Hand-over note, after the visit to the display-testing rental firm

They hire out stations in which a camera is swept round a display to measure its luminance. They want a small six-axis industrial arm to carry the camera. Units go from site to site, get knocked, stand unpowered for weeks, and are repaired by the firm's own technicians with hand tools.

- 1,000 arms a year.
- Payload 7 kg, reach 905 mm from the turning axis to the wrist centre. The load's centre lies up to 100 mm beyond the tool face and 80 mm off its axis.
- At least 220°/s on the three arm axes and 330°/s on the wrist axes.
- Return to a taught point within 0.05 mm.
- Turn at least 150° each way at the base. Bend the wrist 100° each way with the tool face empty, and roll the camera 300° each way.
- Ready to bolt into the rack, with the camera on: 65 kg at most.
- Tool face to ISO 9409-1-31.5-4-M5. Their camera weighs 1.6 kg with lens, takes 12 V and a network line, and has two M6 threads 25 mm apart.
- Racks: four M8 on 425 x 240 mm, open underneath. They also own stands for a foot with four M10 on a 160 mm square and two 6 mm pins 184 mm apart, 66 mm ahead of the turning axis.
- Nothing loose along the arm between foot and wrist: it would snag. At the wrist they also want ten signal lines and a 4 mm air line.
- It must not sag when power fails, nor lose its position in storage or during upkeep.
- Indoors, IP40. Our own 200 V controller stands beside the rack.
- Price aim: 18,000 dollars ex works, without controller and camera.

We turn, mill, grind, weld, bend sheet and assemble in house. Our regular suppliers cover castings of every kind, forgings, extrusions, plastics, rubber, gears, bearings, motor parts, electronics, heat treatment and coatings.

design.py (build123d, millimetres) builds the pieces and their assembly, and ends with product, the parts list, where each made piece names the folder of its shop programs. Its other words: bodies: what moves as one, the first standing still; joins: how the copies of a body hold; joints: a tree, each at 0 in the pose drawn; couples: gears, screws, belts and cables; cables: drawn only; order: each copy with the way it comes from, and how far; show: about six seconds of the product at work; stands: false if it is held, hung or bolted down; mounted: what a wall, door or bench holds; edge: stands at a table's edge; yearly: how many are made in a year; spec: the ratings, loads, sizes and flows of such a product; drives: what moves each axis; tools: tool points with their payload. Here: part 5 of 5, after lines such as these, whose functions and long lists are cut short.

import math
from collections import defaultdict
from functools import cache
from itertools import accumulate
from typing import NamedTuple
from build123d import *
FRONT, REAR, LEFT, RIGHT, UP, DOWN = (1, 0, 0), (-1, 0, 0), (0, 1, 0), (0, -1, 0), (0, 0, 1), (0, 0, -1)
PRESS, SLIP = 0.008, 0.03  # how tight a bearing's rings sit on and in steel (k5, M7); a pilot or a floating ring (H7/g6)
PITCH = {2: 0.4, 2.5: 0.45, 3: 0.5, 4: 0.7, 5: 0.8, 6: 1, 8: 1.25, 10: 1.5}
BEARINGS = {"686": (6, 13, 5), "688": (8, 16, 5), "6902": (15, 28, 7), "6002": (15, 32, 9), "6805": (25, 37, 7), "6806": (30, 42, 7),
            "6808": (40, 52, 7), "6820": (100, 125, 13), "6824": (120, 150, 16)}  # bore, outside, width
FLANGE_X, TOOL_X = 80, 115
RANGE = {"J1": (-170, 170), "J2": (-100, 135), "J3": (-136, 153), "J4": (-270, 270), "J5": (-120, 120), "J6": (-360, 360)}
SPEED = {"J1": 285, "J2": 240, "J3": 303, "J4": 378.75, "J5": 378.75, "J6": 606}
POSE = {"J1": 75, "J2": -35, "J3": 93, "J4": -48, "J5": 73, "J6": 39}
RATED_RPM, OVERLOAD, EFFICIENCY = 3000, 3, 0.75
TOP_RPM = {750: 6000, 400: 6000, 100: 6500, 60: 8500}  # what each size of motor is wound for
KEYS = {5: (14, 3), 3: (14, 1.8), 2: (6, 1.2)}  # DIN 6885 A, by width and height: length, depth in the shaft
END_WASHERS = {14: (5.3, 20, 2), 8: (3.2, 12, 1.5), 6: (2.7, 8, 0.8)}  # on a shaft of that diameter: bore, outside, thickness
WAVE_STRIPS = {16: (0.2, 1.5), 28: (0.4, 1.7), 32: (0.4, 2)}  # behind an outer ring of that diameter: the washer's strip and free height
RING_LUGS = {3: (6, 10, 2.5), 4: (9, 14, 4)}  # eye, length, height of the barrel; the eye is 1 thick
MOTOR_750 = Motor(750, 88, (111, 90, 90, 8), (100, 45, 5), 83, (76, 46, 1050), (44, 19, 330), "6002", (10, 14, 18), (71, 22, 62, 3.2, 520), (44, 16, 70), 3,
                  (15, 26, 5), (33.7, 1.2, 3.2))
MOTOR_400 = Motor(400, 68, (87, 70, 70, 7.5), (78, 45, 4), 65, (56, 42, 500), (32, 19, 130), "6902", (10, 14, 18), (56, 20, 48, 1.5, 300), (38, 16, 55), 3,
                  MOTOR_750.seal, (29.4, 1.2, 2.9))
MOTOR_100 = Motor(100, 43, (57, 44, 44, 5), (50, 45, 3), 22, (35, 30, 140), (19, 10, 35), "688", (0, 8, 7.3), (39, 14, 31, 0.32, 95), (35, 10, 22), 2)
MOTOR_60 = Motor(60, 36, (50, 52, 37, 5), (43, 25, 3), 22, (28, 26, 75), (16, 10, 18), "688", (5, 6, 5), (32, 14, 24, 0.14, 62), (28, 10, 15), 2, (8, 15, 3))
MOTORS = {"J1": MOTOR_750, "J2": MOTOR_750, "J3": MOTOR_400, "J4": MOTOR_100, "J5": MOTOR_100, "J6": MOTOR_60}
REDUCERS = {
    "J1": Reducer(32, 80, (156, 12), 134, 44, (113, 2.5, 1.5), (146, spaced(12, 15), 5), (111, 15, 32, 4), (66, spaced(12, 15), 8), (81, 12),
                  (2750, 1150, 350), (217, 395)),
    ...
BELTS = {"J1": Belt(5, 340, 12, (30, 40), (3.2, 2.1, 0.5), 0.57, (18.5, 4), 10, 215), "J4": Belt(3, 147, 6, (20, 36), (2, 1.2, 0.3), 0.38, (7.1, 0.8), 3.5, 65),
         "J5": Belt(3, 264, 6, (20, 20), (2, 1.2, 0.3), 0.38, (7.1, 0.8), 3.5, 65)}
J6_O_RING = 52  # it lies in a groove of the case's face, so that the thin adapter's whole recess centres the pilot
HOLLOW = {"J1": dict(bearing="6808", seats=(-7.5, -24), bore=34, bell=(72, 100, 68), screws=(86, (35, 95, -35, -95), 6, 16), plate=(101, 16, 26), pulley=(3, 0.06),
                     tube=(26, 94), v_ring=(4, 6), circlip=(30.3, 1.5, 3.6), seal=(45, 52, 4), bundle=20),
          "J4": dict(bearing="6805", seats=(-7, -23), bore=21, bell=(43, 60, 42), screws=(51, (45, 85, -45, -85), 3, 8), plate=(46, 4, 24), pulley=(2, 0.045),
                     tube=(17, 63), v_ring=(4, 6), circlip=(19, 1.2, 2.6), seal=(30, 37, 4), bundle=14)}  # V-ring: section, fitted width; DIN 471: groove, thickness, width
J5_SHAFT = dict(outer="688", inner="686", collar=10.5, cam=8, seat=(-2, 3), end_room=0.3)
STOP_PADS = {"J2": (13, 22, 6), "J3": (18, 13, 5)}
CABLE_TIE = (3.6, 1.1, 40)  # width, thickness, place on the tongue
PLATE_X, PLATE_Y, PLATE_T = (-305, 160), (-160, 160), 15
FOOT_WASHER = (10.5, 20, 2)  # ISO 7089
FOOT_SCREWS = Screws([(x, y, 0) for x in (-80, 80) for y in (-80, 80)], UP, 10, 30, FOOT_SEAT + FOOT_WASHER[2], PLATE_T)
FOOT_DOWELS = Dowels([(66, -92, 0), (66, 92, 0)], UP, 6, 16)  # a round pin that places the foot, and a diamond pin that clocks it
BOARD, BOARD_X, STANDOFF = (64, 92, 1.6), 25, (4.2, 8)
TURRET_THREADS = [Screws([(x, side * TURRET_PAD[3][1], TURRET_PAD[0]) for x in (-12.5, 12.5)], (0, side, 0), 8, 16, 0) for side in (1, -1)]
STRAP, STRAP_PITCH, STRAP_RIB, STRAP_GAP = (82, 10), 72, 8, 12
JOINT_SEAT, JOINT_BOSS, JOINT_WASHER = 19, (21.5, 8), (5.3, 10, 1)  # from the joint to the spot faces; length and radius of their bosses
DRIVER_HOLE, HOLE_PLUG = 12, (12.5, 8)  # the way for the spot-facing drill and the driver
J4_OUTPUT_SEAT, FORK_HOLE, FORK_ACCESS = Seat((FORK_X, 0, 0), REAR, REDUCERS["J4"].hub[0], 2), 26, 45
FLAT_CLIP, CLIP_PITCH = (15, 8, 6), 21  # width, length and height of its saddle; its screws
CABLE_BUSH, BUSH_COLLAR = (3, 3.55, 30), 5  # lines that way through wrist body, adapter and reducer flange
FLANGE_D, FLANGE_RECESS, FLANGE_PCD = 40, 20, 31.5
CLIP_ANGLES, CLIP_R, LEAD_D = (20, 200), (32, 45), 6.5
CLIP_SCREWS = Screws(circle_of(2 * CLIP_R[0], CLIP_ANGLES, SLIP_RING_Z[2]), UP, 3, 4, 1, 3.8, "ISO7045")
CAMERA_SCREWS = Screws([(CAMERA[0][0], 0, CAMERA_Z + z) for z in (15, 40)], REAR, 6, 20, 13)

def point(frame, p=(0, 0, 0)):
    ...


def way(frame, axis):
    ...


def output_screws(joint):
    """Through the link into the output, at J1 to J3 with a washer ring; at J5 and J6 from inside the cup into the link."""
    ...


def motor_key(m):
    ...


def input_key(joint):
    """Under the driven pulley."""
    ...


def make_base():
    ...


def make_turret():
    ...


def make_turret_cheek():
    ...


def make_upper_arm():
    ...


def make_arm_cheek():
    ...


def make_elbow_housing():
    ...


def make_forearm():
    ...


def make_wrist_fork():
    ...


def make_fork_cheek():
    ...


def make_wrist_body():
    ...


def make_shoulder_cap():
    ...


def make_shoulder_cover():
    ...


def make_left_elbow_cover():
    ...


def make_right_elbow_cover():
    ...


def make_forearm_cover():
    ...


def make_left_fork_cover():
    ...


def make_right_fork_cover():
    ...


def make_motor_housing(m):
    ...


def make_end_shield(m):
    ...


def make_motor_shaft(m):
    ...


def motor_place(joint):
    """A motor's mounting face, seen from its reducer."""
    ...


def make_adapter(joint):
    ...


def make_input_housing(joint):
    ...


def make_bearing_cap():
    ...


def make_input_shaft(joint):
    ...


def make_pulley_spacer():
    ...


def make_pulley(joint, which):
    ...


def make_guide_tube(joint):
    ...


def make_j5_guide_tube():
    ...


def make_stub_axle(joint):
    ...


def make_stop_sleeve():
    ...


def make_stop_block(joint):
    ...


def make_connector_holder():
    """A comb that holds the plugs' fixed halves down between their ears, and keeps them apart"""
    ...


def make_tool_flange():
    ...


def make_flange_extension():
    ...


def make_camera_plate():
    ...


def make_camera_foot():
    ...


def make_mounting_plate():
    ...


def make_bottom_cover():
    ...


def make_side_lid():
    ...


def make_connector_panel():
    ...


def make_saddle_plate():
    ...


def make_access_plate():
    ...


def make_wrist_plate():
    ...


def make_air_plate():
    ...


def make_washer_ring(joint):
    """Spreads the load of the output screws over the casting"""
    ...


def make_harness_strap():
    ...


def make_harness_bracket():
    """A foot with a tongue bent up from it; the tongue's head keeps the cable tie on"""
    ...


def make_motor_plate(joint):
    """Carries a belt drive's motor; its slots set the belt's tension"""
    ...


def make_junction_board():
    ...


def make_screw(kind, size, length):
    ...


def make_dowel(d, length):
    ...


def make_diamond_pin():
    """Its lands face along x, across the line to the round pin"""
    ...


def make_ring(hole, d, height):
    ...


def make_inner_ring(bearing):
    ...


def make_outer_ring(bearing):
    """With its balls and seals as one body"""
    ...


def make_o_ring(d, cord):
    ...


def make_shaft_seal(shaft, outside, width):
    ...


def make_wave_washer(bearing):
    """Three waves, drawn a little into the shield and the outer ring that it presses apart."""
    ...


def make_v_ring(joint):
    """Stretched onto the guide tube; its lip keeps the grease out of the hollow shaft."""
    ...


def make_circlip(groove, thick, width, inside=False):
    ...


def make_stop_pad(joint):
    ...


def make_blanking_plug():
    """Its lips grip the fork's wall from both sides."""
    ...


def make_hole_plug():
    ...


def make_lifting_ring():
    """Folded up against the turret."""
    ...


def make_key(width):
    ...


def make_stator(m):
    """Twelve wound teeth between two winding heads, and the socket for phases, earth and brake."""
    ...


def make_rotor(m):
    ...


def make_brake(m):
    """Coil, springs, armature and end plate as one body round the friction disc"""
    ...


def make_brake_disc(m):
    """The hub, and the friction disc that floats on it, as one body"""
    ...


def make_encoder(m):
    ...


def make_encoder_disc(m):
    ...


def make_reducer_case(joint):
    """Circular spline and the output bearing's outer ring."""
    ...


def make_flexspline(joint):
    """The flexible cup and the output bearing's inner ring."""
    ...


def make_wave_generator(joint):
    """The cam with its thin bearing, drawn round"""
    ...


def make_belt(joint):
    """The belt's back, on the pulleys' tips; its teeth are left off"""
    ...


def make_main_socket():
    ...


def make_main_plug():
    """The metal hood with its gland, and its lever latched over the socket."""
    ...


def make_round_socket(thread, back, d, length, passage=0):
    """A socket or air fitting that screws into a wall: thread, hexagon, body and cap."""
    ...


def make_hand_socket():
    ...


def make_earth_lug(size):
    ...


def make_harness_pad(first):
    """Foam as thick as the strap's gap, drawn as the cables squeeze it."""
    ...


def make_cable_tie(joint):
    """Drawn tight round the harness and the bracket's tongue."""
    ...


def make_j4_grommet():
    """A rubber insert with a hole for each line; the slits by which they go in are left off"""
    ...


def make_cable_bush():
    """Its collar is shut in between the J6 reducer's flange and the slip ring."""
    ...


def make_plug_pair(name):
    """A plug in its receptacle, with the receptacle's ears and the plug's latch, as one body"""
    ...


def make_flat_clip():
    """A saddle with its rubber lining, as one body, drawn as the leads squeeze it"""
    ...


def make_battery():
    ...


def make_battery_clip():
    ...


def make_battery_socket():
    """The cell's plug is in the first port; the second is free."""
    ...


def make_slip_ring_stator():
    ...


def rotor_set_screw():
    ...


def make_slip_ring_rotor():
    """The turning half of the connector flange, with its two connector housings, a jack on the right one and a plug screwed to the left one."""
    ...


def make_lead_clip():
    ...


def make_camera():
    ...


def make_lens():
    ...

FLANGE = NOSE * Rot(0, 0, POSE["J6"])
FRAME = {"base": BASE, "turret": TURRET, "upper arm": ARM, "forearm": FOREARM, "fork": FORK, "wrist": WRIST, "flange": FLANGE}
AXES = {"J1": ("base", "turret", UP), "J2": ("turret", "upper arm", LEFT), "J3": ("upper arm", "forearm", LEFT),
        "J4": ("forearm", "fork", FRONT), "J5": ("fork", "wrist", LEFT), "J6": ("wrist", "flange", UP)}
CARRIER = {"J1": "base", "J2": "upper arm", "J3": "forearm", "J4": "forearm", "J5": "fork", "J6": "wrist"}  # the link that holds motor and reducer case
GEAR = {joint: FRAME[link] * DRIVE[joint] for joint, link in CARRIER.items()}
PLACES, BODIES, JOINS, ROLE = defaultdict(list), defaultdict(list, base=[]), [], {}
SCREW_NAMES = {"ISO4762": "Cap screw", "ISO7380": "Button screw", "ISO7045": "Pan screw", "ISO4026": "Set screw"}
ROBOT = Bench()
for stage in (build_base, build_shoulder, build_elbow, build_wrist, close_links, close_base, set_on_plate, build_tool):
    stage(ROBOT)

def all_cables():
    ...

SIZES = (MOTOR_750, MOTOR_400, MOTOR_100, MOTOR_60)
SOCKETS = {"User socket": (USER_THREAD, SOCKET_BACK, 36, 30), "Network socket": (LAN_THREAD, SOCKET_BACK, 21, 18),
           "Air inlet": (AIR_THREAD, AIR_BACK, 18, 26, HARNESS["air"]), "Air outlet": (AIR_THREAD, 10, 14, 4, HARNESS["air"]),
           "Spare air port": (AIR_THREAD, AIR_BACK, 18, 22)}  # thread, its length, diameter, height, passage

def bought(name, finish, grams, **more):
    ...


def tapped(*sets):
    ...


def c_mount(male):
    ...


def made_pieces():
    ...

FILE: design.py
def bought_pieces():
    pieces = {}
    for m in SIZES:
        motor = f"frameless AC servo motor {m.stator[0]} x {m.stator[1]}, 200 V {m.watts} W, to {TOP_RPM[m.watts]} rpm"
        brake = f"spring-applied brake {m.brake[0]} x {m.brake[1]}, 24 V {m.brake[3]} Nm"
        encoder = f"absolute encoder {m.encoder[0]} x {m.encoder[1]}, 17 bit multi-turn, 5 V"
        pieces |= {f"Stator {m.watts} W": bought(motor, "copper", m.stator[2]), f"Rotor {m.watts} W": bought(motor, "steel", m.rotor[2]),
                   f"Brake {m.brake[0]}": bought(brake, "zinc steel", m.brake[4]), f"Brake disc {m.brake[0]}": bought(brake, "blackened steel", m.brake[4] // 10),
                   f"Encoder {m.encoder[0]}": bought(encoder, "#a02020 plastic", m.encoder[2]), f"Encoder disc {m.encoder[0]}": bought(encoder, "steel", m.encoder[2] // 7)}
        outside = BEARINGS[m.bearing][1]
        strip, free = WAVE_STRIPS[outside]
        pieces[f"Wave washer {outside}"] = bought(f"bearing preload wave washer {outside} x {strip}, {free} high when free", "blackened steel",
                                                  round(strip * outside ** 2 / 500, 2), material="spring steel", flexible=True)
        if m.circlip:
            pieces[f"Bore circlip {outside}"] = bought(f"circlip DIN 472, {outside} x {m.circlip[1]}", "blackened steel", 2)
    for joint, r in REDUCERS.items():
        unit = f"strain wave reducer size {r.size}, {r.ratio}:1, {'hollow, ' * (joint in HOLLOW)}{'ultra-flat, ' * (r.size < 20)}with crossed-roller output bearing"
        threads = {"threads": tapped(output_screws(joint))} if output_screws(joint).axis == UP else {}
        pieces |= {f"{joint} reducer case": bought(unit, "blackened steel" if joint == "J6" else "steel", r.grams[0]), f"{joint} flexspline": bought(unit, "steel", r.grams[1], **threads),
                   f"{joint} wave generator": bought(unit, "steel", r.grams[2])}
    for joint, b in BELTS.items():
        grams = round(b.length * b.width * b.pitch / 1200)
        pieces[f"{joint} belt"] = bought(f"timing belt HTD {b.length}-{b.pitch}M-{b.width}", "black rubber", grams, material="rubber CR")
    for size, (d, outside, width) in BEARINGS.items():
        grams = round((outside ** 2 - d ** 2) * width / 235)
        sealed = d > 20 or size == J5_SHAFT["outer"]
        name = f"ball bearing {size}-2RS C3, {d} x {outside} x {width}"
        pieces |= {f"Bearing {size} {side} ring": bought(name, "steel", round(share * grams, 1)) if sealed else {"bought": f"BEARING {size}"}
                   for side, share in (("inner", 0.3), ("outer", 0.7))}
    for name, what, finish, grams in (("User socket", "round panel socket, 12 poles 2 A, with cap", "#c8742c plastic", 45),
                                      ("Network socket", "network panel socket with cap", "black plastic", 20),
                                      ("Air inlet", "push-in bulkhead air fitting, 6 to 4 mm", "yellow plastic", 14),
                                      ("Air outlet", "push-in bulkhead air fitting, 4 mm", "steel", 8),
                                      ("Spare air port", "blanking cap M10 x 1, for the supply of the optional valves", "black plastic", 8)):
        (d, pitch), back, *_ = SOCKETS[name]
        pieces[name] = bought(what, finish, grams, threads=[{"male": True, "d": d, "pitch": pitch, "from": (0, 0, 0), "to": (0, 0, -back)}])
    for name in PLACES:
        kind, _, size = name.rpartition(" ")
        standard = {**{label: code for code, label in SCREW_NAMES.items()}, "Dowel": "ISO2338", "O-ring": "ORING"}.get(kind)
        if standard:
            pieces[name] = {"bought": f"{standard} {size}"}
    ring_unit = "through-bore slip ring with connector housings and flying lead, 8 network and 2 supply tracks"
    return pieces | {
        **{key.name: bought(f"parallel key DIN 6885 A {key.width} x {key.width} x {KEYS[key.width][0]}", "steel", grams)
           for key, grams in ((motor_key(MOTOR_750), 3), (input_key("J1"), 1), (motor_key(MOTOR_100), 0.2))},
        "End washer": bought("shaft end washer 20 x 5.3 x 2", "steel", 5), "Pulley end washer": bought("hardened shaft end washer 12 x 3.2 x 1.5", "steel", 1.2),
        "J6 end washer": bought("large washer DIN 9021, M2.5", "steel", 0.3),
        **{name: bought("radial shaft seal {} x {} x {}".format(*size), "black rubber", grams, material="rubber FKM")
           for name, size, grams in (("Shaft seal", MOTOR_750.seal, 4), ("J1 shaft seal", HOLLOW["J1"]["seal"], 5), ("J4 shaft seal", HOLLOW["J4"]["seal"], 3),
                                     ("J6 shaft seal", MOTOR_60.seal, 1))},
        **{f"{joint} stop pad": bought("urethane pad {} x {} x {}, 70 Shore D".format(*size), "#d9a520 plastic", round(math.prod(size) / 850, 1), material="TPU")
           for joint, size in STOP_PADS.items()},
        **{f"{joint} V-ring": bought(f"V-ring seal {size}", "black rubber", 2, material="rubber NBR") for joint, size in (("J1", "V-32A"), ("J4", "V-20A"))},
        **{f"{joint} circlip": bought(f"circlip DIN 471, {REDUCERS[joint].hub[2]} x {h['circlip'][1]}", "blackened steel", grams)
           for (joint, h), grams in zip(HOLLOW.items(), (4, 0.7))},
        **{f"{joint} cable tie": bought(f"cable tie {CABLE_TIE[0]} x {length}", "black plastic", 1, material="PA6", flexible=True) for joint, length in (("J1", 140), ("J4", 100))},
        **{f"{place} harness pad": bought(f"self-adhesive foam strip {STRAP_RIB} x {STRAP_GAP}, {length} long", "black rubber", 1, material="foam")
           for place, length in (("Shoulder", 59), ("Elbow", 50))},
        **{f"Earth lug M{size}": bought(f"ring terminal M{size}", "brass", grams) for size, grams in zip(RING_LUGS, (0.4, 1))},
        "Blanking plug": bought(f"blind grommet {FORK_ACCESS} x 5", "white plastic", 9, material="rubber NBR"),
        "Joint washer": bought("hardened washer {1} x {0} x {2}, 300 HV, captive on its screw".format(*JOINT_WASHER), "blackened steel", 0.4),
        "Hole plug": bought(f"ribbed plug {DRIVER_HOLE}", "white plastic", 1, material="TPE"),
        "Cable bush": bought("PTFE shoulder bush {} x {} x {}".format(*CABLE_BUSH), "black plastic", 0.3, material="PTFE"),
        "Flat clip": bought(f"rubber-lined saddle clip for flat cable 13 x 4, screws at {CLIP_PITCH}", "black plastic", 1),
        "J4 grommet": bought("slit multi-cable sealing insert 17 x 6, nine holes", "black rubber", 1, material="rubber NBR"),
        "Wrist connector": bought("latched wire-to-wire plug and receptacle with panel ears, 2 x 4 ways at 3 mm, 250 V 5 A", "black plastic", 3),
        "Slip ring connector": bought("latched wire-to-wire plug and receptacle with panel ears, 2 x 6 ways at 2 mm, 50 V 3 A", "white plastic", 2.5),
        "Encoder connector": bought("latched wire-to-wire plug and receptacle with panel ears, 2 x 4 ways at 2 mm, 50 V 3 A", "white plastic", 2),
        "Battery socket": bought("twin keyed 2-pole socket with lead and plug, self-adhesive foot", "white plastic", 4),
        "Lifting ring": bought("folding lifting ring M8", "zinc steel", 45,
                               threads=[{"male": True, "d": 8, "pitch": PITCH[8], "from": (0, 0, 0), "to": (0, 0, -TURRET_THREADS[0].length)}]),
        "Diamond pin": bought(f"diamond locating pin {FOOT_DOWELS.d} x {FOOT_DOWELS.length}, shank r6, head {FOOT_DOWELS.d - SLIP}, hardened and ground steel", "steel", 3),
        "Standoff": {"bought": f"STANDOFF M3x{STANDOFF[1]}"}, "Foot washer": {"bought": f"ISO7089 M{FOOT_SCREWS.size}"},
        "Battery": bought("lithium cell ER14505 3.6 V with lead and plug", "#5a3c96 plastic", 19), "Battery clip": bought("self-adhesive cell clip", "black plastic", 4),
        "Main socket": bought("heavy-duty panel socket, 24 power poles 16 A and 36 signal poles", "#8f887e paint", 260),
        "Main plug": bought("heavy-duty plug hood with locking clip and gland", "#8f887e paint", 520),
        "Slip ring stator": bought(ring_unit, "black plastic", 120), "Slip ring rotor": bought(ring_unit, "black plastic", 110, threads=tapped(CLIP_SCREWS, rotor_set_screw())),
        "Hand socket": bought("round socket with square flange, 10 poles 1 A, with cap", "steel", 20),
        "Lead clip": bought(f"P-clip {LEAD_D} mm", "steel", 2),
        "Camera": bought("luminance camera, 12 V 12 W", "#55555c paint", 1250, threads=[*tapped(CAMERA_SCREWS), c_mount(False)]),
        "Lens": bought("C-mount lens, 50 mm", "#2c2c31 paint", 350, threads=[c_mount(True)]),
    }


def all_joints():
    joints = [{"name": joint, "type": "hinge", "on": parent, "moves": child, "at": point(GEAR[joint]) if joint in ("J1", "J4", "J6") else point(FRAME[child]),
               "axis": way(FRAME[child], axis), "range": [limit - POSE[joint] for limit in RANGE[joint]]} for joint, (parent, child, axis) in AXES.items()]
    for joint, link in CARRIER.items():
        axis = way(FRAME[AXES[joint][1]], AXES[joint][2])
        shafts = {"rotor": GEAR[joint] * motor_place(joint), **({"input": GEAR[joint]} if joint in BELTS else {})}
        joints += [{"name": f"{joint} {shaft}", "type": "hinge", "on": link, "moves": f"{joint} {shaft}", "at": point(at), "axis": axis} for shaft, at in shafts.items()]
    return joints


def all_couples():
    couples = []
    for joint, r in REDUCERS.items():
        sense = -1 if CARRIER[joint] == AXES[joint][0] else 1
        couples.append({"follows": f"{joint} {'input' if joint in BELTS else 'rotor'}", "drive": joint, "ratio": sense * r.ratio,
                        "between": [ROLE[joint, "wave"], ROLE[joint, "flexspline"]], "unit": True})
        if joint in BELTS:
            couples.append({"follows": f"{joint} rotor", "drive": f"{joint} input", "between": [ROLE[joint, "motor pulley"], ROLE[joint, "pulley"]], "belt": ROLE[joint, "belt"]})
    return couples


def drive(joint):
    """Torques at the joint: the least of what motor, reducer and belt bear, all the time and at peak. The real ones are"""
    r, belt = REDUCERS[joint], BELTS.get(joint)
    gain = EFFICIENCY * r.ratio * (belt.teeth[1] / belt.teeth[0] if belt else 1)
    steady = MOTORS[joint].watts / (RATED_RPM * math.tau / 60)
    by_belt = belt.pull * belt.teeth[0] * belt.pitch / math.tau / 1000 if belt else math.inf
    rated, peak = (math.floor(min(gain * min(motor, by_belt), gear)) for motor, gear in zip((steady, OVERLOAD * steady), r.torque))
    return {"joint": joint, "by": [ROLE[joint, "stator"], ROLE[joint, "rotor"]], "rated": rated, "peak": peak, "speed": SPEED[joint], "brake": True}


def go_to(seconds, *angles):
    return {"move": {joint: angle - POSE[joint] for joint, angle in zip(POSE, angles)}, "seconds": seconds}


def copies(piece, shape):
    return [place * shape for place in PLACES[piece]]


if __name__ == "__main__":
    assembly = Compound(children=[
        *copies("Base", make_base()),  # Base
        *copies("Turret", make_turret()),  # Turret
        *copies("Turret cheek", make_turret_cheek()),  # Turret cheek
        *copies("Upper arm", make_upper_arm()),  # Upper arm
        *copies("Arm cheek", make_arm_cheek()),  # Arm cheek
        *copies("Elbow housing", make_elbow_housing()),  # Elbow housing
        *copies("Forearm", make_forearm()),  # Forearm
        *copies("Wrist fork", make_wrist_fork()),  # Wrist fork
        *copies("Fork cheek", make_fork_cheek()),  # Fork cheek
        *copies("Wrist body", make_wrist_body()),  # Wrist body
        *copies("Shoulder cap", make_shoulder_cap()),  # Shoulder cap
        *copies("Shoulder cover", make_shoulder_cover()),  # Shoulder cover
        *copies("Left elbow cover", make_left_elbow_cover()),  # Left elbow cover
        *copies("Right elbow cover", make_right_elbow_cover()),  # Right elbow cover
        *copies("Forearm cover", make_forearm_cover()),  # Forearm cover
        *copies("Left fork cover", make_left_fork_cover()),  # Left fork cover
        *copies("Right fork cover", make_right_fork_cover()),  # Right fork cover
        *copies("Side lid", make_side_lid()),  # Side lid
        *copies("Saddle plate", make_saddle_plate()),  # Saddle plate
        *copies("Access plate", make_access_plate()),  # Access plate
        *copies("Wrist plate", make_wrist_plate()),  # Wrist plate
        *copies("Bottom cover", make_bottom_cover()),  # Bottom cover
        *copies("Connector panel", make_connector_panel()),  # Connector panel
        *copies("Air plate", make_air_plate()),  # Air plate
        *copies("Harness strap", make_harness_strap()),  # Harness strap
        *copies("Harness bracket", make_harness_bracket()),  # Harness bracket

        *copies("J1 motor plate", make_motor_plate("J1")),  # J1 motor plate
        *copies("J4 motor plate", make_motor_plate("J4")),  # J4 motor plate
        *copies("J5 motor plate", make_motor_plate("J5")),  # J5 motor plate
        *copies("Mounting plate", make_mounting_plate()),  # Mounting plate
        *copies("Motor pulley 30 T", make_pulley("J1", 0)),  # Motor pulley 30 T
        *copies("Motor pulley 20 T", make_pulley("J4", 0)),  # Motor pulley 20 T
        *copies("J1 pulley", make_pulley("J1", 1)),  # J1 pulley
        *copies("J4 pulley", make_pulley("J4", 1)),  # J4 pulley
        *copies("J5 pulley", make_pulley("J5", 1)),  # J5 pulley
        *copies("Pulley spacer", make_pulley_spacer()),  # Pulley spacer
        *copies("J1 input housing", make_input_housing("J1")),  # J1 input housing
        *copies("J4 input housing", make_input_housing("J4")),  # J4 input housing
        *copies("Flange extension", make_flange_extension()),  # Flange extension
        *copies("Camera plate", make_camera_plate()),  # Camera plate
        *copies("Camera foot", make_camera_foot()),  # Camera foot
        *copies("Motor housing 750 W", make_motor_housing(MOTOR_750)),  # Motor housing 750 W
        *copies("End shield 750 W", make_end_shield(MOTOR_750)),  # End shield 750 W
        *copies("Motor housing 400 W", make_motor_housing(MOTOR_400)),  # Motor housing 400 W
        *copies("End shield 400 W", make_end_shield(MOTOR_400)),  # End shield 400 W
        *copies("Motor housing 100 W", make_motor_housing(MOTOR_100)),  # Motor housing 100 W
        *copies("End shield 100 W", make_end_shield(MOTOR_100)),  # End shield 100 W
        *copies("Motor housing 60 W", make_motor_housing(MOTOR_60)),  # Motor housing 60 W
        *copies("End shield 60 W", make_end_shield(MOTOR_60)),  # End shield 60 W
        *copies("Motor shaft 750 W", make_motor_shaft(MOTOR_750)),  # Motor shaft 750 W
        *copies("Motor shaft 400 W", make_motor_shaft(MOTOR_400)),  # Motor shaft 400 W
        *copies("Motor shaft 100 W", make_motor_shaft(MOTOR_100)),  # Motor shaft 100 W
        *copies("Motor shaft 60 W", make_motor_shaft(MOTOR_60)),  # Motor shaft 60 W
        *copies("J1 input shaft", make_input_shaft("J1")),  # J1 input shaft
        *copies("J4 input shaft", make_input_shaft("J4")),  # J4 input shaft
        *copies("J5 input shaft", make_input_shaft("J5")),  # J5 input shaft
        *copies("J2 adapter", make_adapter("J2")),  # J2 adapter
        *copies("J3 adapter", make_adapter("J3")),  # J3 adapter
        *copies("J6 adapter", make_adapter("J6")),  # J6 adapter
        *copies("J5 bearing cap", make_bearing_cap()),  # J5 bearing cap
        *copies("Tool flange", make_tool_flange()),  # Tool flange
        *copies("J2 stub axle", make_stub_axle("J2")),  # J2 stub axle
        *copies("J3 stub axle", make_stub_axle("J3")),  # J3 stub axle
        *copies("J5 stub axle", make_stub_axle("J5")),  # J5 stub axle
        *copies("J2 stop block", make_stop_block("J2")),  # J2 stop block
        *copies("J3 stop block", make_stop_block("J3")),  # J3 stop block
        *copies("Washer ring M8", make_washer_ring("J1")),  # Washer ring M8
        *copies("Washer ring M6", make_washer_ring("J3")),  # Washer ring M6
        *copies("Stop sleeve", make_stop_sleeve()),  # Stop sleeve
        *copies("Junction board", make_junction_board()),  # Junction board
        *copies("J1 guide tube", make_guide_tube("J1")),  # J1 guide tube
        *copies("J4 guide tube", make_guide_tube("J4")),  # J4 guide tube
        *copies("J5 guide tube", make_j5_guide_tube()),  # J5 guide tube
        *copies("Connector holder", make_connector_holder()),  # Connector holder
        *copies("Air inlet", make_round_socket(*SOCKETS["Air inlet"])),  # Air inlet
        *copies("Air outlet", make_round_socket(*SOCKETS["Air outlet"])),  # Air outlet
        *copies("Battery", make_battery()),  # Battery
        *copies("Battery clip", make_battery_clip()),  # Battery clip
        *copies("Battery socket", make_battery_socket()),  # Battery socket
        *copies("Bearing 6002 inner ring", make_inner_ring("6002")),  # Bearing 6002 inner ring
        *copies("Bearing 6002 outer ring", make_outer_ring("6002")),  # Bearing 6002 outer ring
        *copies("Bearing 6805 inner ring", make_inner_ring("6805")),  # Bearing 6805 inner ring
        *copies("Bearing 6805 outer ring", make_outer_ring("6805")),  # Bearing 6805 outer ring
        *copies("Bearing 6806 inner ring", make_inner_ring("6806")),  # Bearing 6806 inner ring
        *copies("Bearing 6806 outer ring", make_outer_ring("6806")),  # Bearing 6806 outer ring
        *copies("Bearing 6808 inner ring", make_inner_ring("6808")),  # Bearing 6808 inner ring
        *copies("Bearing 6808 outer ring", make_outer_ring("6808")),  # Bearing 6808 outer ring
        *copies("Bearing 6820 inner ring", make_inner_ring("6820")),  # Bearing 6820 inner ring
        *copies("Bearing 6820 outer ring", make_outer_ring("6820")),  # Bearing 6820 outer ring
        *copies("Bearing 6824 inner ring", make_inner_ring("6824")),  # Bearing 6824 inner ring
        *copies("Bearing 6824 outer ring", make_outer_ring("6824")),  # Bearing 6824 outer ring
        *copies("Bearing 686 inner ring", make_inner_ring("686")),  # Bearing 686 inner ring
        *copies("Bearing 686 outer ring", make_outer_ring("686")),  # Bearing 686 outer ring
        *copies("Bearing 688 inner ring", make_inner_ring("688")),  # Bearing 688 inner ring
        *copies("Bearing 688 outer ring", make_outer_ring("688")),  # Bearing 688 outer ring
        *copies("Bearing 6902 inner ring", make_inner_ring("6902")),  # Bearing 6902 inner ring
        *copies("Bearing 6902 outer ring", make_outer_ring("6902")),  # Bearing 6902 outer ring
        *copies("Blanking plug", make_blanking_plug()),  # Blanking plug
        *copies("Bore circlip 28", make_circlip(*MOTOR_400.circlip, inside=True)),  # Bore circlip 28
        *copies("Bore circlip 32", make_circlip(*MOTOR_750.circlip, inside=True)),  # Bore circlip 32
        *copies("Brake 32", make_brake(MOTOR_60)),  # Brake 32
        *copies("Brake 39", make_brake(MOTOR_100)),  # Brake 39
        *copies("Brake 56", make_brake(MOTOR_400)),  # Brake 56
        *copies("Brake 71", make_brake(MOTOR_750)),  # Brake 71
        *copies("Brake disc 32", make_brake_disc(MOTOR_60)),  # Brake disc 32
        *copies("Brake disc 39", make_brake_disc(MOTOR_100)),  # Brake disc 39
        *copies("Brake disc 56", make_brake_disc(MOTOR_400)),  # Brake disc 56
        *copies("Brake disc 71", make_brake_disc(MOTOR_750)),  # Brake disc 71
        *copies("Button screw M3x6", make_screw("ISO7380", 3, 6)),  # Button screw M3x6
        *copies("Button screw M3x8", make_screw("ISO7380", 3, 8)),  # Button screw M3x8
        *copies("Button screw M4x10", make_screw("ISO7380", 4, 10)),  # Button screw M4x10
        *copies("Button screw M5x12", make_screw("ISO7380", 5, 12)),  # Button screw M5x12
        *copies("Cable bush", make_cable_bush()),  # Cable bush
        *copies("Camera", make_camera()),  # Camera
        *copies("Cap screw M10x30", make_screw("ISO4762", 10, 30)),  # Cap screw M10x30
        *copies("Cap screw M2.5x10", make_screw("ISO4762", 2.5, 10)),  # Cap screw M2.5x10
        *copies("Cap screw M2.5x20", make_screw("ISO4762", 2.5, 20)),  # Cap screw M2.5x20
        *copies("Cap screw M2.5x6", make_screw("ISO4762", 2.5, 6)),  # Cap screw M2.5x6
        *copies("Cap screw M2x20", make_screw("ISO4762", 2, 20)),  # Cap screw M2x20
        *copies("Cap screw M2x6", make_screw("ISO4762", 2, 6)),  # Cap screw M2x6
        *copies("Cap screw M3x12", make_screw("ISO4762", 3, 12)),  # Cap screw M3x12
        *copies("Cap screw M3x16", make_screw("ISO4762", 3, 16)),  # Cap screw M3x16
        *copies("Cap screw M3x30", make_screw("ISO4762", 3, 30)),  # Cap screw M3x30
        *copies("Cap screw M3x6", make_screw("ISO4762", 3, 6)),  # Cap screw M3x6
        *copies("Cap screw M3x8", make_screw("ISO4762", 3, 8)),  # Cap screw M3x8
        *copies("Cap screw M4x10", make_screw("ISO4762", 4, 10)),  # Cap screw M4x10
        *copies("Cap screw M4x12", make_screw("ISO4762", 4, 12)),  # Cap screw M4x12
        *copies("Cap screw M4x25", make_screw("ISO4762", 4, 25)),  # Cap screw M4x25
        *copies("Cap screw M4x30", make_screw("ISO4762", 4, 30)),  # Cap screw M4x30
        *copies("Cap screw M4x5", make_screw("ISO4762", 4, 5)),  # Cap screw M4x5
        *copies("Cap screw M4x50", make_screw("ISO4762", 4, 50)),  # Cap screw M4x50
        *copies("Cap screw M4x8", make_screw("ISO4762", 4, 8)),  # Cap screw M4x8
        *copies("Cap screw M5x10", make_screw("ISO4762", 5, 10)),  # Cap screw M5x10
        *copies("Cap screw M5x14", make_screw("ISO4762", 5, 14)),  # Cap screw M5x14
        *copies("Cap screw M5x16", make_screw("ISO4762", 5, 16)),  # Cap screw M5x16
        *copies("Cap screw M5x30", make_screw("ISO4762", 5, 30)),  # Cap screw M5x30
        *copies("Cap screw M5x35", make_screw("ISO4762", 5, 35)),  # Cap screw M5x35
        *copies("Cap screw M5x55", make_screw("ISO4762", 5, 55)),  # Cap screw M5x55
        *copies("Cap screw M5x6", make_screw("ISO4762", 5, 6)),  # Cap screw M5x6
        *copies("Cap screw M6x16", make_screw("ISO4762", 6, 16)),  # Cap screw M6x16
        *copies("Cap screw M6x20", make_screw("ISO4762", 6, 20)),  # Cap screw M6x20
        *copies("Cap screw M6x35", make_screw("ISO4762", 6, 35)),  # Cap screw M6x35
        *copies("Cap screw M8x25", make_screw("ISO4762", 8, 25)),  # Cap screw M8x25
        *copies("Cap screw M8x30", make_screw("ISO4762", 8, 30)),  # Cap screw M8x30
        *copies("Dowel 2.5x14", make_dowel(2.5, 14)),  # Dowel 2.5x14
        *copies("Dowel 4x10", make_dowel(4, 10)),  # Dowel 4x10
        *copies("Dowel 5x12", make_dowel(5, 12)),  # Dowel 5x12
        *copies("Dowel 5x8", make_dowel(5, 8)),  # Dowel 5x8
        *copies("Dowel 6x12", make_dowel(6, 12)),  # Dowel 6x12
        *copies("Dowel 6x16", make_dowel(6, 16)),  # Dowel 6x16
        *copies("Dowel 8x16", make_dowel(8, 16)),  # Dowel 8x16
        *copies("Diamond pin", make_diamond_pin()),  # Diamond pin
        *copies("Earth lug M3", make_earth_lug(3)),  # Earth lug M3
        *copies("Earth lug M4", make_earth_lug(4)),  # Earth lug M4
        *copies("Elbow harness pad", make_harness_pad("J3 power")),  # Elbow harness pad
        *copies("Encoder 28", make_encoder(MOTOR_60)),  # Encoder 28
        *copies("Encoder 35", make_encoder(MOTOR_100)),  # Encoder 35
        *copies("Encoder 38", make_encoder(MOTOR_400)),  # Encoder 38
        *copies("Encoder 44", make_encoder(MOTOR_750)),  # Encoder 44
        *copies("Encoder disc 28", make_encoder_disc(MOTOR_60)),  # Encoder disc 28
        *copies("Encoder disc 35", make_encoder_disc(MOTOR_100)),  # Encoder disc 35
        *copies("Encoder disc 38", make_encoder_disc(MOTOR_400)),  # Encoder disc 38
        *copies("Encoder disc 44", make_encoder_disc(MOTOR_750)),  # Encoder disc 44
        *copies("End washer", make_ring(*END_WASHERS[MOTOR_750.nose[1]])),  # End washer
        *copies("Flat clip", make_flat_clip()),  # Flat clip
        *copies("Foot washer", make_ring(*FOOT_WASHER)),  # Foot washer
        *copies("Hand socket", make_hand_socket()),  # Hand socket
        *copies("Hole plug", make_hole_plug()),  # Hole plug
        *copies("J1 V-ring", make_v_ring("J1")),  # J1 V-ring
        *copies("J1 belt", make_belt("J1")),  # J1 belt
        *copies("J1 cable tie", make_cable_tie("J1")),  # J1 cable tie
        *copies("J1 circlip", make_circlip(*HOLLOW["J1"]["circlip"])),  # J1 circlip
        *copies("J1 flexspline", make_flexspline("J1")),  # J1 flexspline
        *copies("J1 reducer case", make_reducer_case("J1")),  # J1 reducer case
        *copies("J1 shaft seal", make_shaft_seal(*HOLLOW["J1"]["seal"])),  # J1 shaft seal
        *copies("J1 wave generator", make_wave_generator("J1")),  # J1 wave generator
        *copies("J2 flexspline", make_flexspline("J2")),  # J2 flexspline
        *copies("J2 reducer case", make_reducer_case("J2")),  # J2 reducer case
        *copies("J2 stop pad", make_stop_pad("J2")),  # J2 stop pad
        *copies("J2 wave generator", make_wave_generator("J2")),  # J2 wave generator
        *copies("J3 flexspline", make_flexspline("J3")),  # J3 flexspline
        *copies("J3 reducer case", make_reducer_case("J3")),  # J3 reducer case
        *copies("J3 stop pad", make_stop_pad("J3")),  # J3 stop pad
        *copies("J3 wave generator", make_wave_generator("J3")),  # J3 wave generator
        *copies("J4 V-ring", make_v_ring("J4")),  # J4 V-ring
        *copies("J4 belt", make_belt("J4")),  # J4 belt
        *copies("J4 cable tie", make_cable_tie("J4")),  # J4 cable tie
        *copies("J4 circlip", make_circlip(*HOLLOW["J4"]["circlip"])),  # J4 circlip
        *copies("J4 flexspline", make_flexspline("J4")),  # J4 flexspline
        *copies("J4 grommet", make_j4_grommet()),  # J4 grommet
        *copies("J4 reducer case", make_reducer_case("J4")),  # J4 reducer case
        *copies("J4 shaft seal", make_shaft_seal(*HOLLOW["J4"]["seal"])),  # J4 shaft seal
        *copies("J4 wave generator", make_wave_generator("J4")),  # J4 wave generator
        *copies("J5 belt", make_belt("J5")),  # J5 belt
        *copies("J5 flexspline", make_flexspline("J5")),  # J5 flexspline
        *copies("J5 reducer case", make_reducer_case("J5")),  # J5 reducer case
        *copies("J5 wave generator", make_wave_generator("J5")),  # J5 wave generator
        *copies("J6 end washer", make_ring(*END_WASHERS[MOTOR_60.nose[1]])),  # J6 end washer
        *copies("J6 flexspline", make_flexspline("J6")),  # J6 flexspline
        *copies("J6 reducer case", make_reducer_case("J6")),  # J6 reducer case
        *copies("J6 shaft seal", make_shaft_seal(*MOTOR_60.seal)),  # J6 shaft seal
        *copies("J6 wave generator", make_wave_generator("J6")),  # J6 wave generator
        *copies("Joint washer", make_ring(*JOINT_WASHER)),  # Joint washer
        *copies("Key", make_key(5)),  # Key
        *copies("Key 2x6", make_key(2)),  # Key 2x6
        *copies("Key 3x14", make_key(3)),  # Key 3x14
        *copies("Lead clip", make_lead_clip()),  # Lead clip
        *copies("Lens", make_lens()),  # Lens
        *copies("Lifting ring", make_lifting_ring()),  # Lifting ring
        *copies("Main plug", make_main_plug()),  # Main plug
        *copies("Main socket", make_main_socket()),  # Main socket
        *copies("Network socket", make_round_socket(*SOCKETS["Network socket"])),  # Network socket
        *copies("O-ring 113x1.5", make_o_ring(113, 1.5)),  # O-ring 113x1.5
        *copies("O-ring 52x1", make_o_ring(J6_O_RING, 1)),  # O-ring 52x1
        *copies("O-ring 65x1", make_o_ring(65, 1)),  # O-ring 65x1
        *copies("O-ring 72x1.5", make_o_ring(72, 1.5)),  # O-ring 72x1.5
        *copies("O-ring 83x1", make_o_ring(83, 1)),  # O-ring 83x1
        *copies("O-ring 86x1.5", make_o_ring(86, 1.5)),  # O-ring 86x1.5
        *copies("Pan screw M3x4", make_screw("ISO7045", 3, 4)),  # Pan screw M3x4
        *copies("Pan screw M3x6", make_screw("ISO7045", 3, 6)),  # Pan screw M3x6
        *copies("Pulley end washer", make_ring(*END_WASHERS[MOTOR_100.nose[1]])),  # Pulley end washer
        *copies("Rotor 100 W", make_rotor(MOTOR_100)),  # Rotor 100 W
        *copies("Rotor 400 W", make_rotor(MOTOR_400)),  # Rotor 400 W
        *copies("Rotor 60 W", make_rotor(MOTOR_60)),  # Rotor 60 W
        *copies("Rotor 750 W", make_rotor(MOTOR_750)),  # Rotor 750 W
        *copies("Set screw M4x4", make_screw("ISO4026", 4, 4)),  # Set screw M4x4
        *copies("Set screw M5x5", make_screw("ISO4026", 5, 5)),  # Set screw M5x5
        *copies("Shaft seal", make_shaft_seal(*MOTOR_750.seal)),  # Shaft seal
        *copies("Shoulder harness pad", make_harness_pad("J2 power")),  # Shoulder harness pad
        *copies("Slip ring rotor", make_slip_ring_rotor()),  # Slip ring rotor
        *copies("Slip ring stator", make_slip_ring_stator()),  # Slip ring stator
        *copies("Spare air port", make_round_socket(*SOCKETS["Spare air port"])),  # Spare air port
        *copies("Standoff", make_ring(3, *STANDOFF)),  # Standoff
        *copies("Stator 100 W", make_stator(MOTOR_100)),  # Stator 100 W
        *copies("Stator 400 W", make_stator(MOTOR_400)),  # Stator 400 W
        *copies("Stator 60 W", make_stator(MOTOR_60)),  # Stator 60 W
        *copies("Stator 750 W", make_stator(MOTOR_750)),  # Stator 750 W
        *copies("User socket", make_round_socket(*SOCKETS["User socket"])),  # User socket
        *copies("Wave washer 16", make_wave_washer("688")),  # Wave washer 16
        *copies("Wave washer 28", make_wave_washer("6902")),  # Wave washer 28
        *copies("Wave washer 32", make_wave_washer("6002")),  # Wave washer 32
        *copies("Wrist connector", make_plug_pair("Wrist connector")),  # Wrist connector
        *copies("Encoder connector", make_plug_pair("Encoder connector")),  # Encoder connector
        *copies("Slip ring connector", make_plug_pair("Slip ring connector")),  # Slip ring connector
    ])

product = {
    "name": "Six-axis industrial arm, 905 mm and 7 kg, with luminance camera",
    "yearly": 1000,
    "pieces": made_pieces() | bought_pieces(),
    "bodies": dict(BODIES),
    "joins": JOINS,
    "joints": all_joints(),
    "couples": all_couples(),
    "drives": [drive(joint) for joint in MOTORS],
    "tools": [{"on": "Flange extension-1", "at": point(FLANGE, (0, 0, TOOL_X)), "payload_kg": 7}],
    # The controller stands in its own cabinet, with the amplifiers, the brake supply and the two-channel stop circuit, which cuts the drives and drops the brakes.
    # 200 V three-phase, one amplifier an axis: main socket, orange cables, each stator's socket, with protective earth.
    #   J1, J2: 4.5 A, 13 A peak, 1.25 mm2. J3: 2.7 A, 8 A peak, 0.75 mm2. J4, J5, J6: 1 A, 3 A peak, 0.2 mm2, six cores of 1.05 in a screening braid.
    #   J6's is plugged at the wrist connector, where two empty ways part the brake pair from the phases by 6; its green cable at the encoder connector.
    # 24 V 1.5 A, six brake outputs: main socket, one pair in each orange cable, then the yellow lead from the stator's socket to its brake.
    # 5 V 0.9 A and six data pairs: main socket, thick green cable, junction board, one green cable to each encoder.
    # 3.6 V 0.3 mA encoder backup: lithium cell, twin socket on the side lid, red and black leads, junction board, the green cables.
    # Ten user lines of 1 A: user socket, grey cable of ten 0.9 cores, hand socket on the fork.
    # Network: network socket, blue cable of four screened AWG 30 pairs, slip ring connector. The camera's 12 V 1 A: user socket, white pair of 0.3 mm2, the same connector.
    #   From there both go by the slip ring's own fine-stranded lead (eight cores of 0.6, two of 0.8), and on by the two white leads.
    # Earth: main socket, a lug on the panel, and from a second lug there 1.5 mm2 to one on the turret, and 1.5 mm2 to one on the fork, and 0.75 mm2 from a second there to J6's socket.
    #   Each link also has it through its motors: a core of each orange cable, the stator's socket, a lug on the housing, whose flat and flange are left bare.
    "cables": all_cables(),
    "order": ROBOT.steps,
    "show": [go_to(1.6, 0, 10, 110, 0, -30, 0), go_to(1.1, 35, 25, 88, -75, -62, 60), go_to(1.6, -35, 25, 88, 75, -62, -60),
             go_to(1.2, 0, 18, 52, 0, 65, 0), go_to(1.4, -100, 25, 75, 0, 80, -150), go_to(1.8, *POSE.values())],
    "stands": False,
    "mounted": ["Mounting plate-1"],
    "edge": [1, 0, -PLATE_X[0]],
    "spec": {"grams": 51300 + 4900 + 1900,
             "loads": [{"on": "Flange extension-1", "newtons": 70, "way": DOWN}],
             "volts": 200, "ip": 40, "mates": [["Flange extension-1", f"PCD {FLANGE_PCD}"], ["Base-1", "holes 160"]]},
}
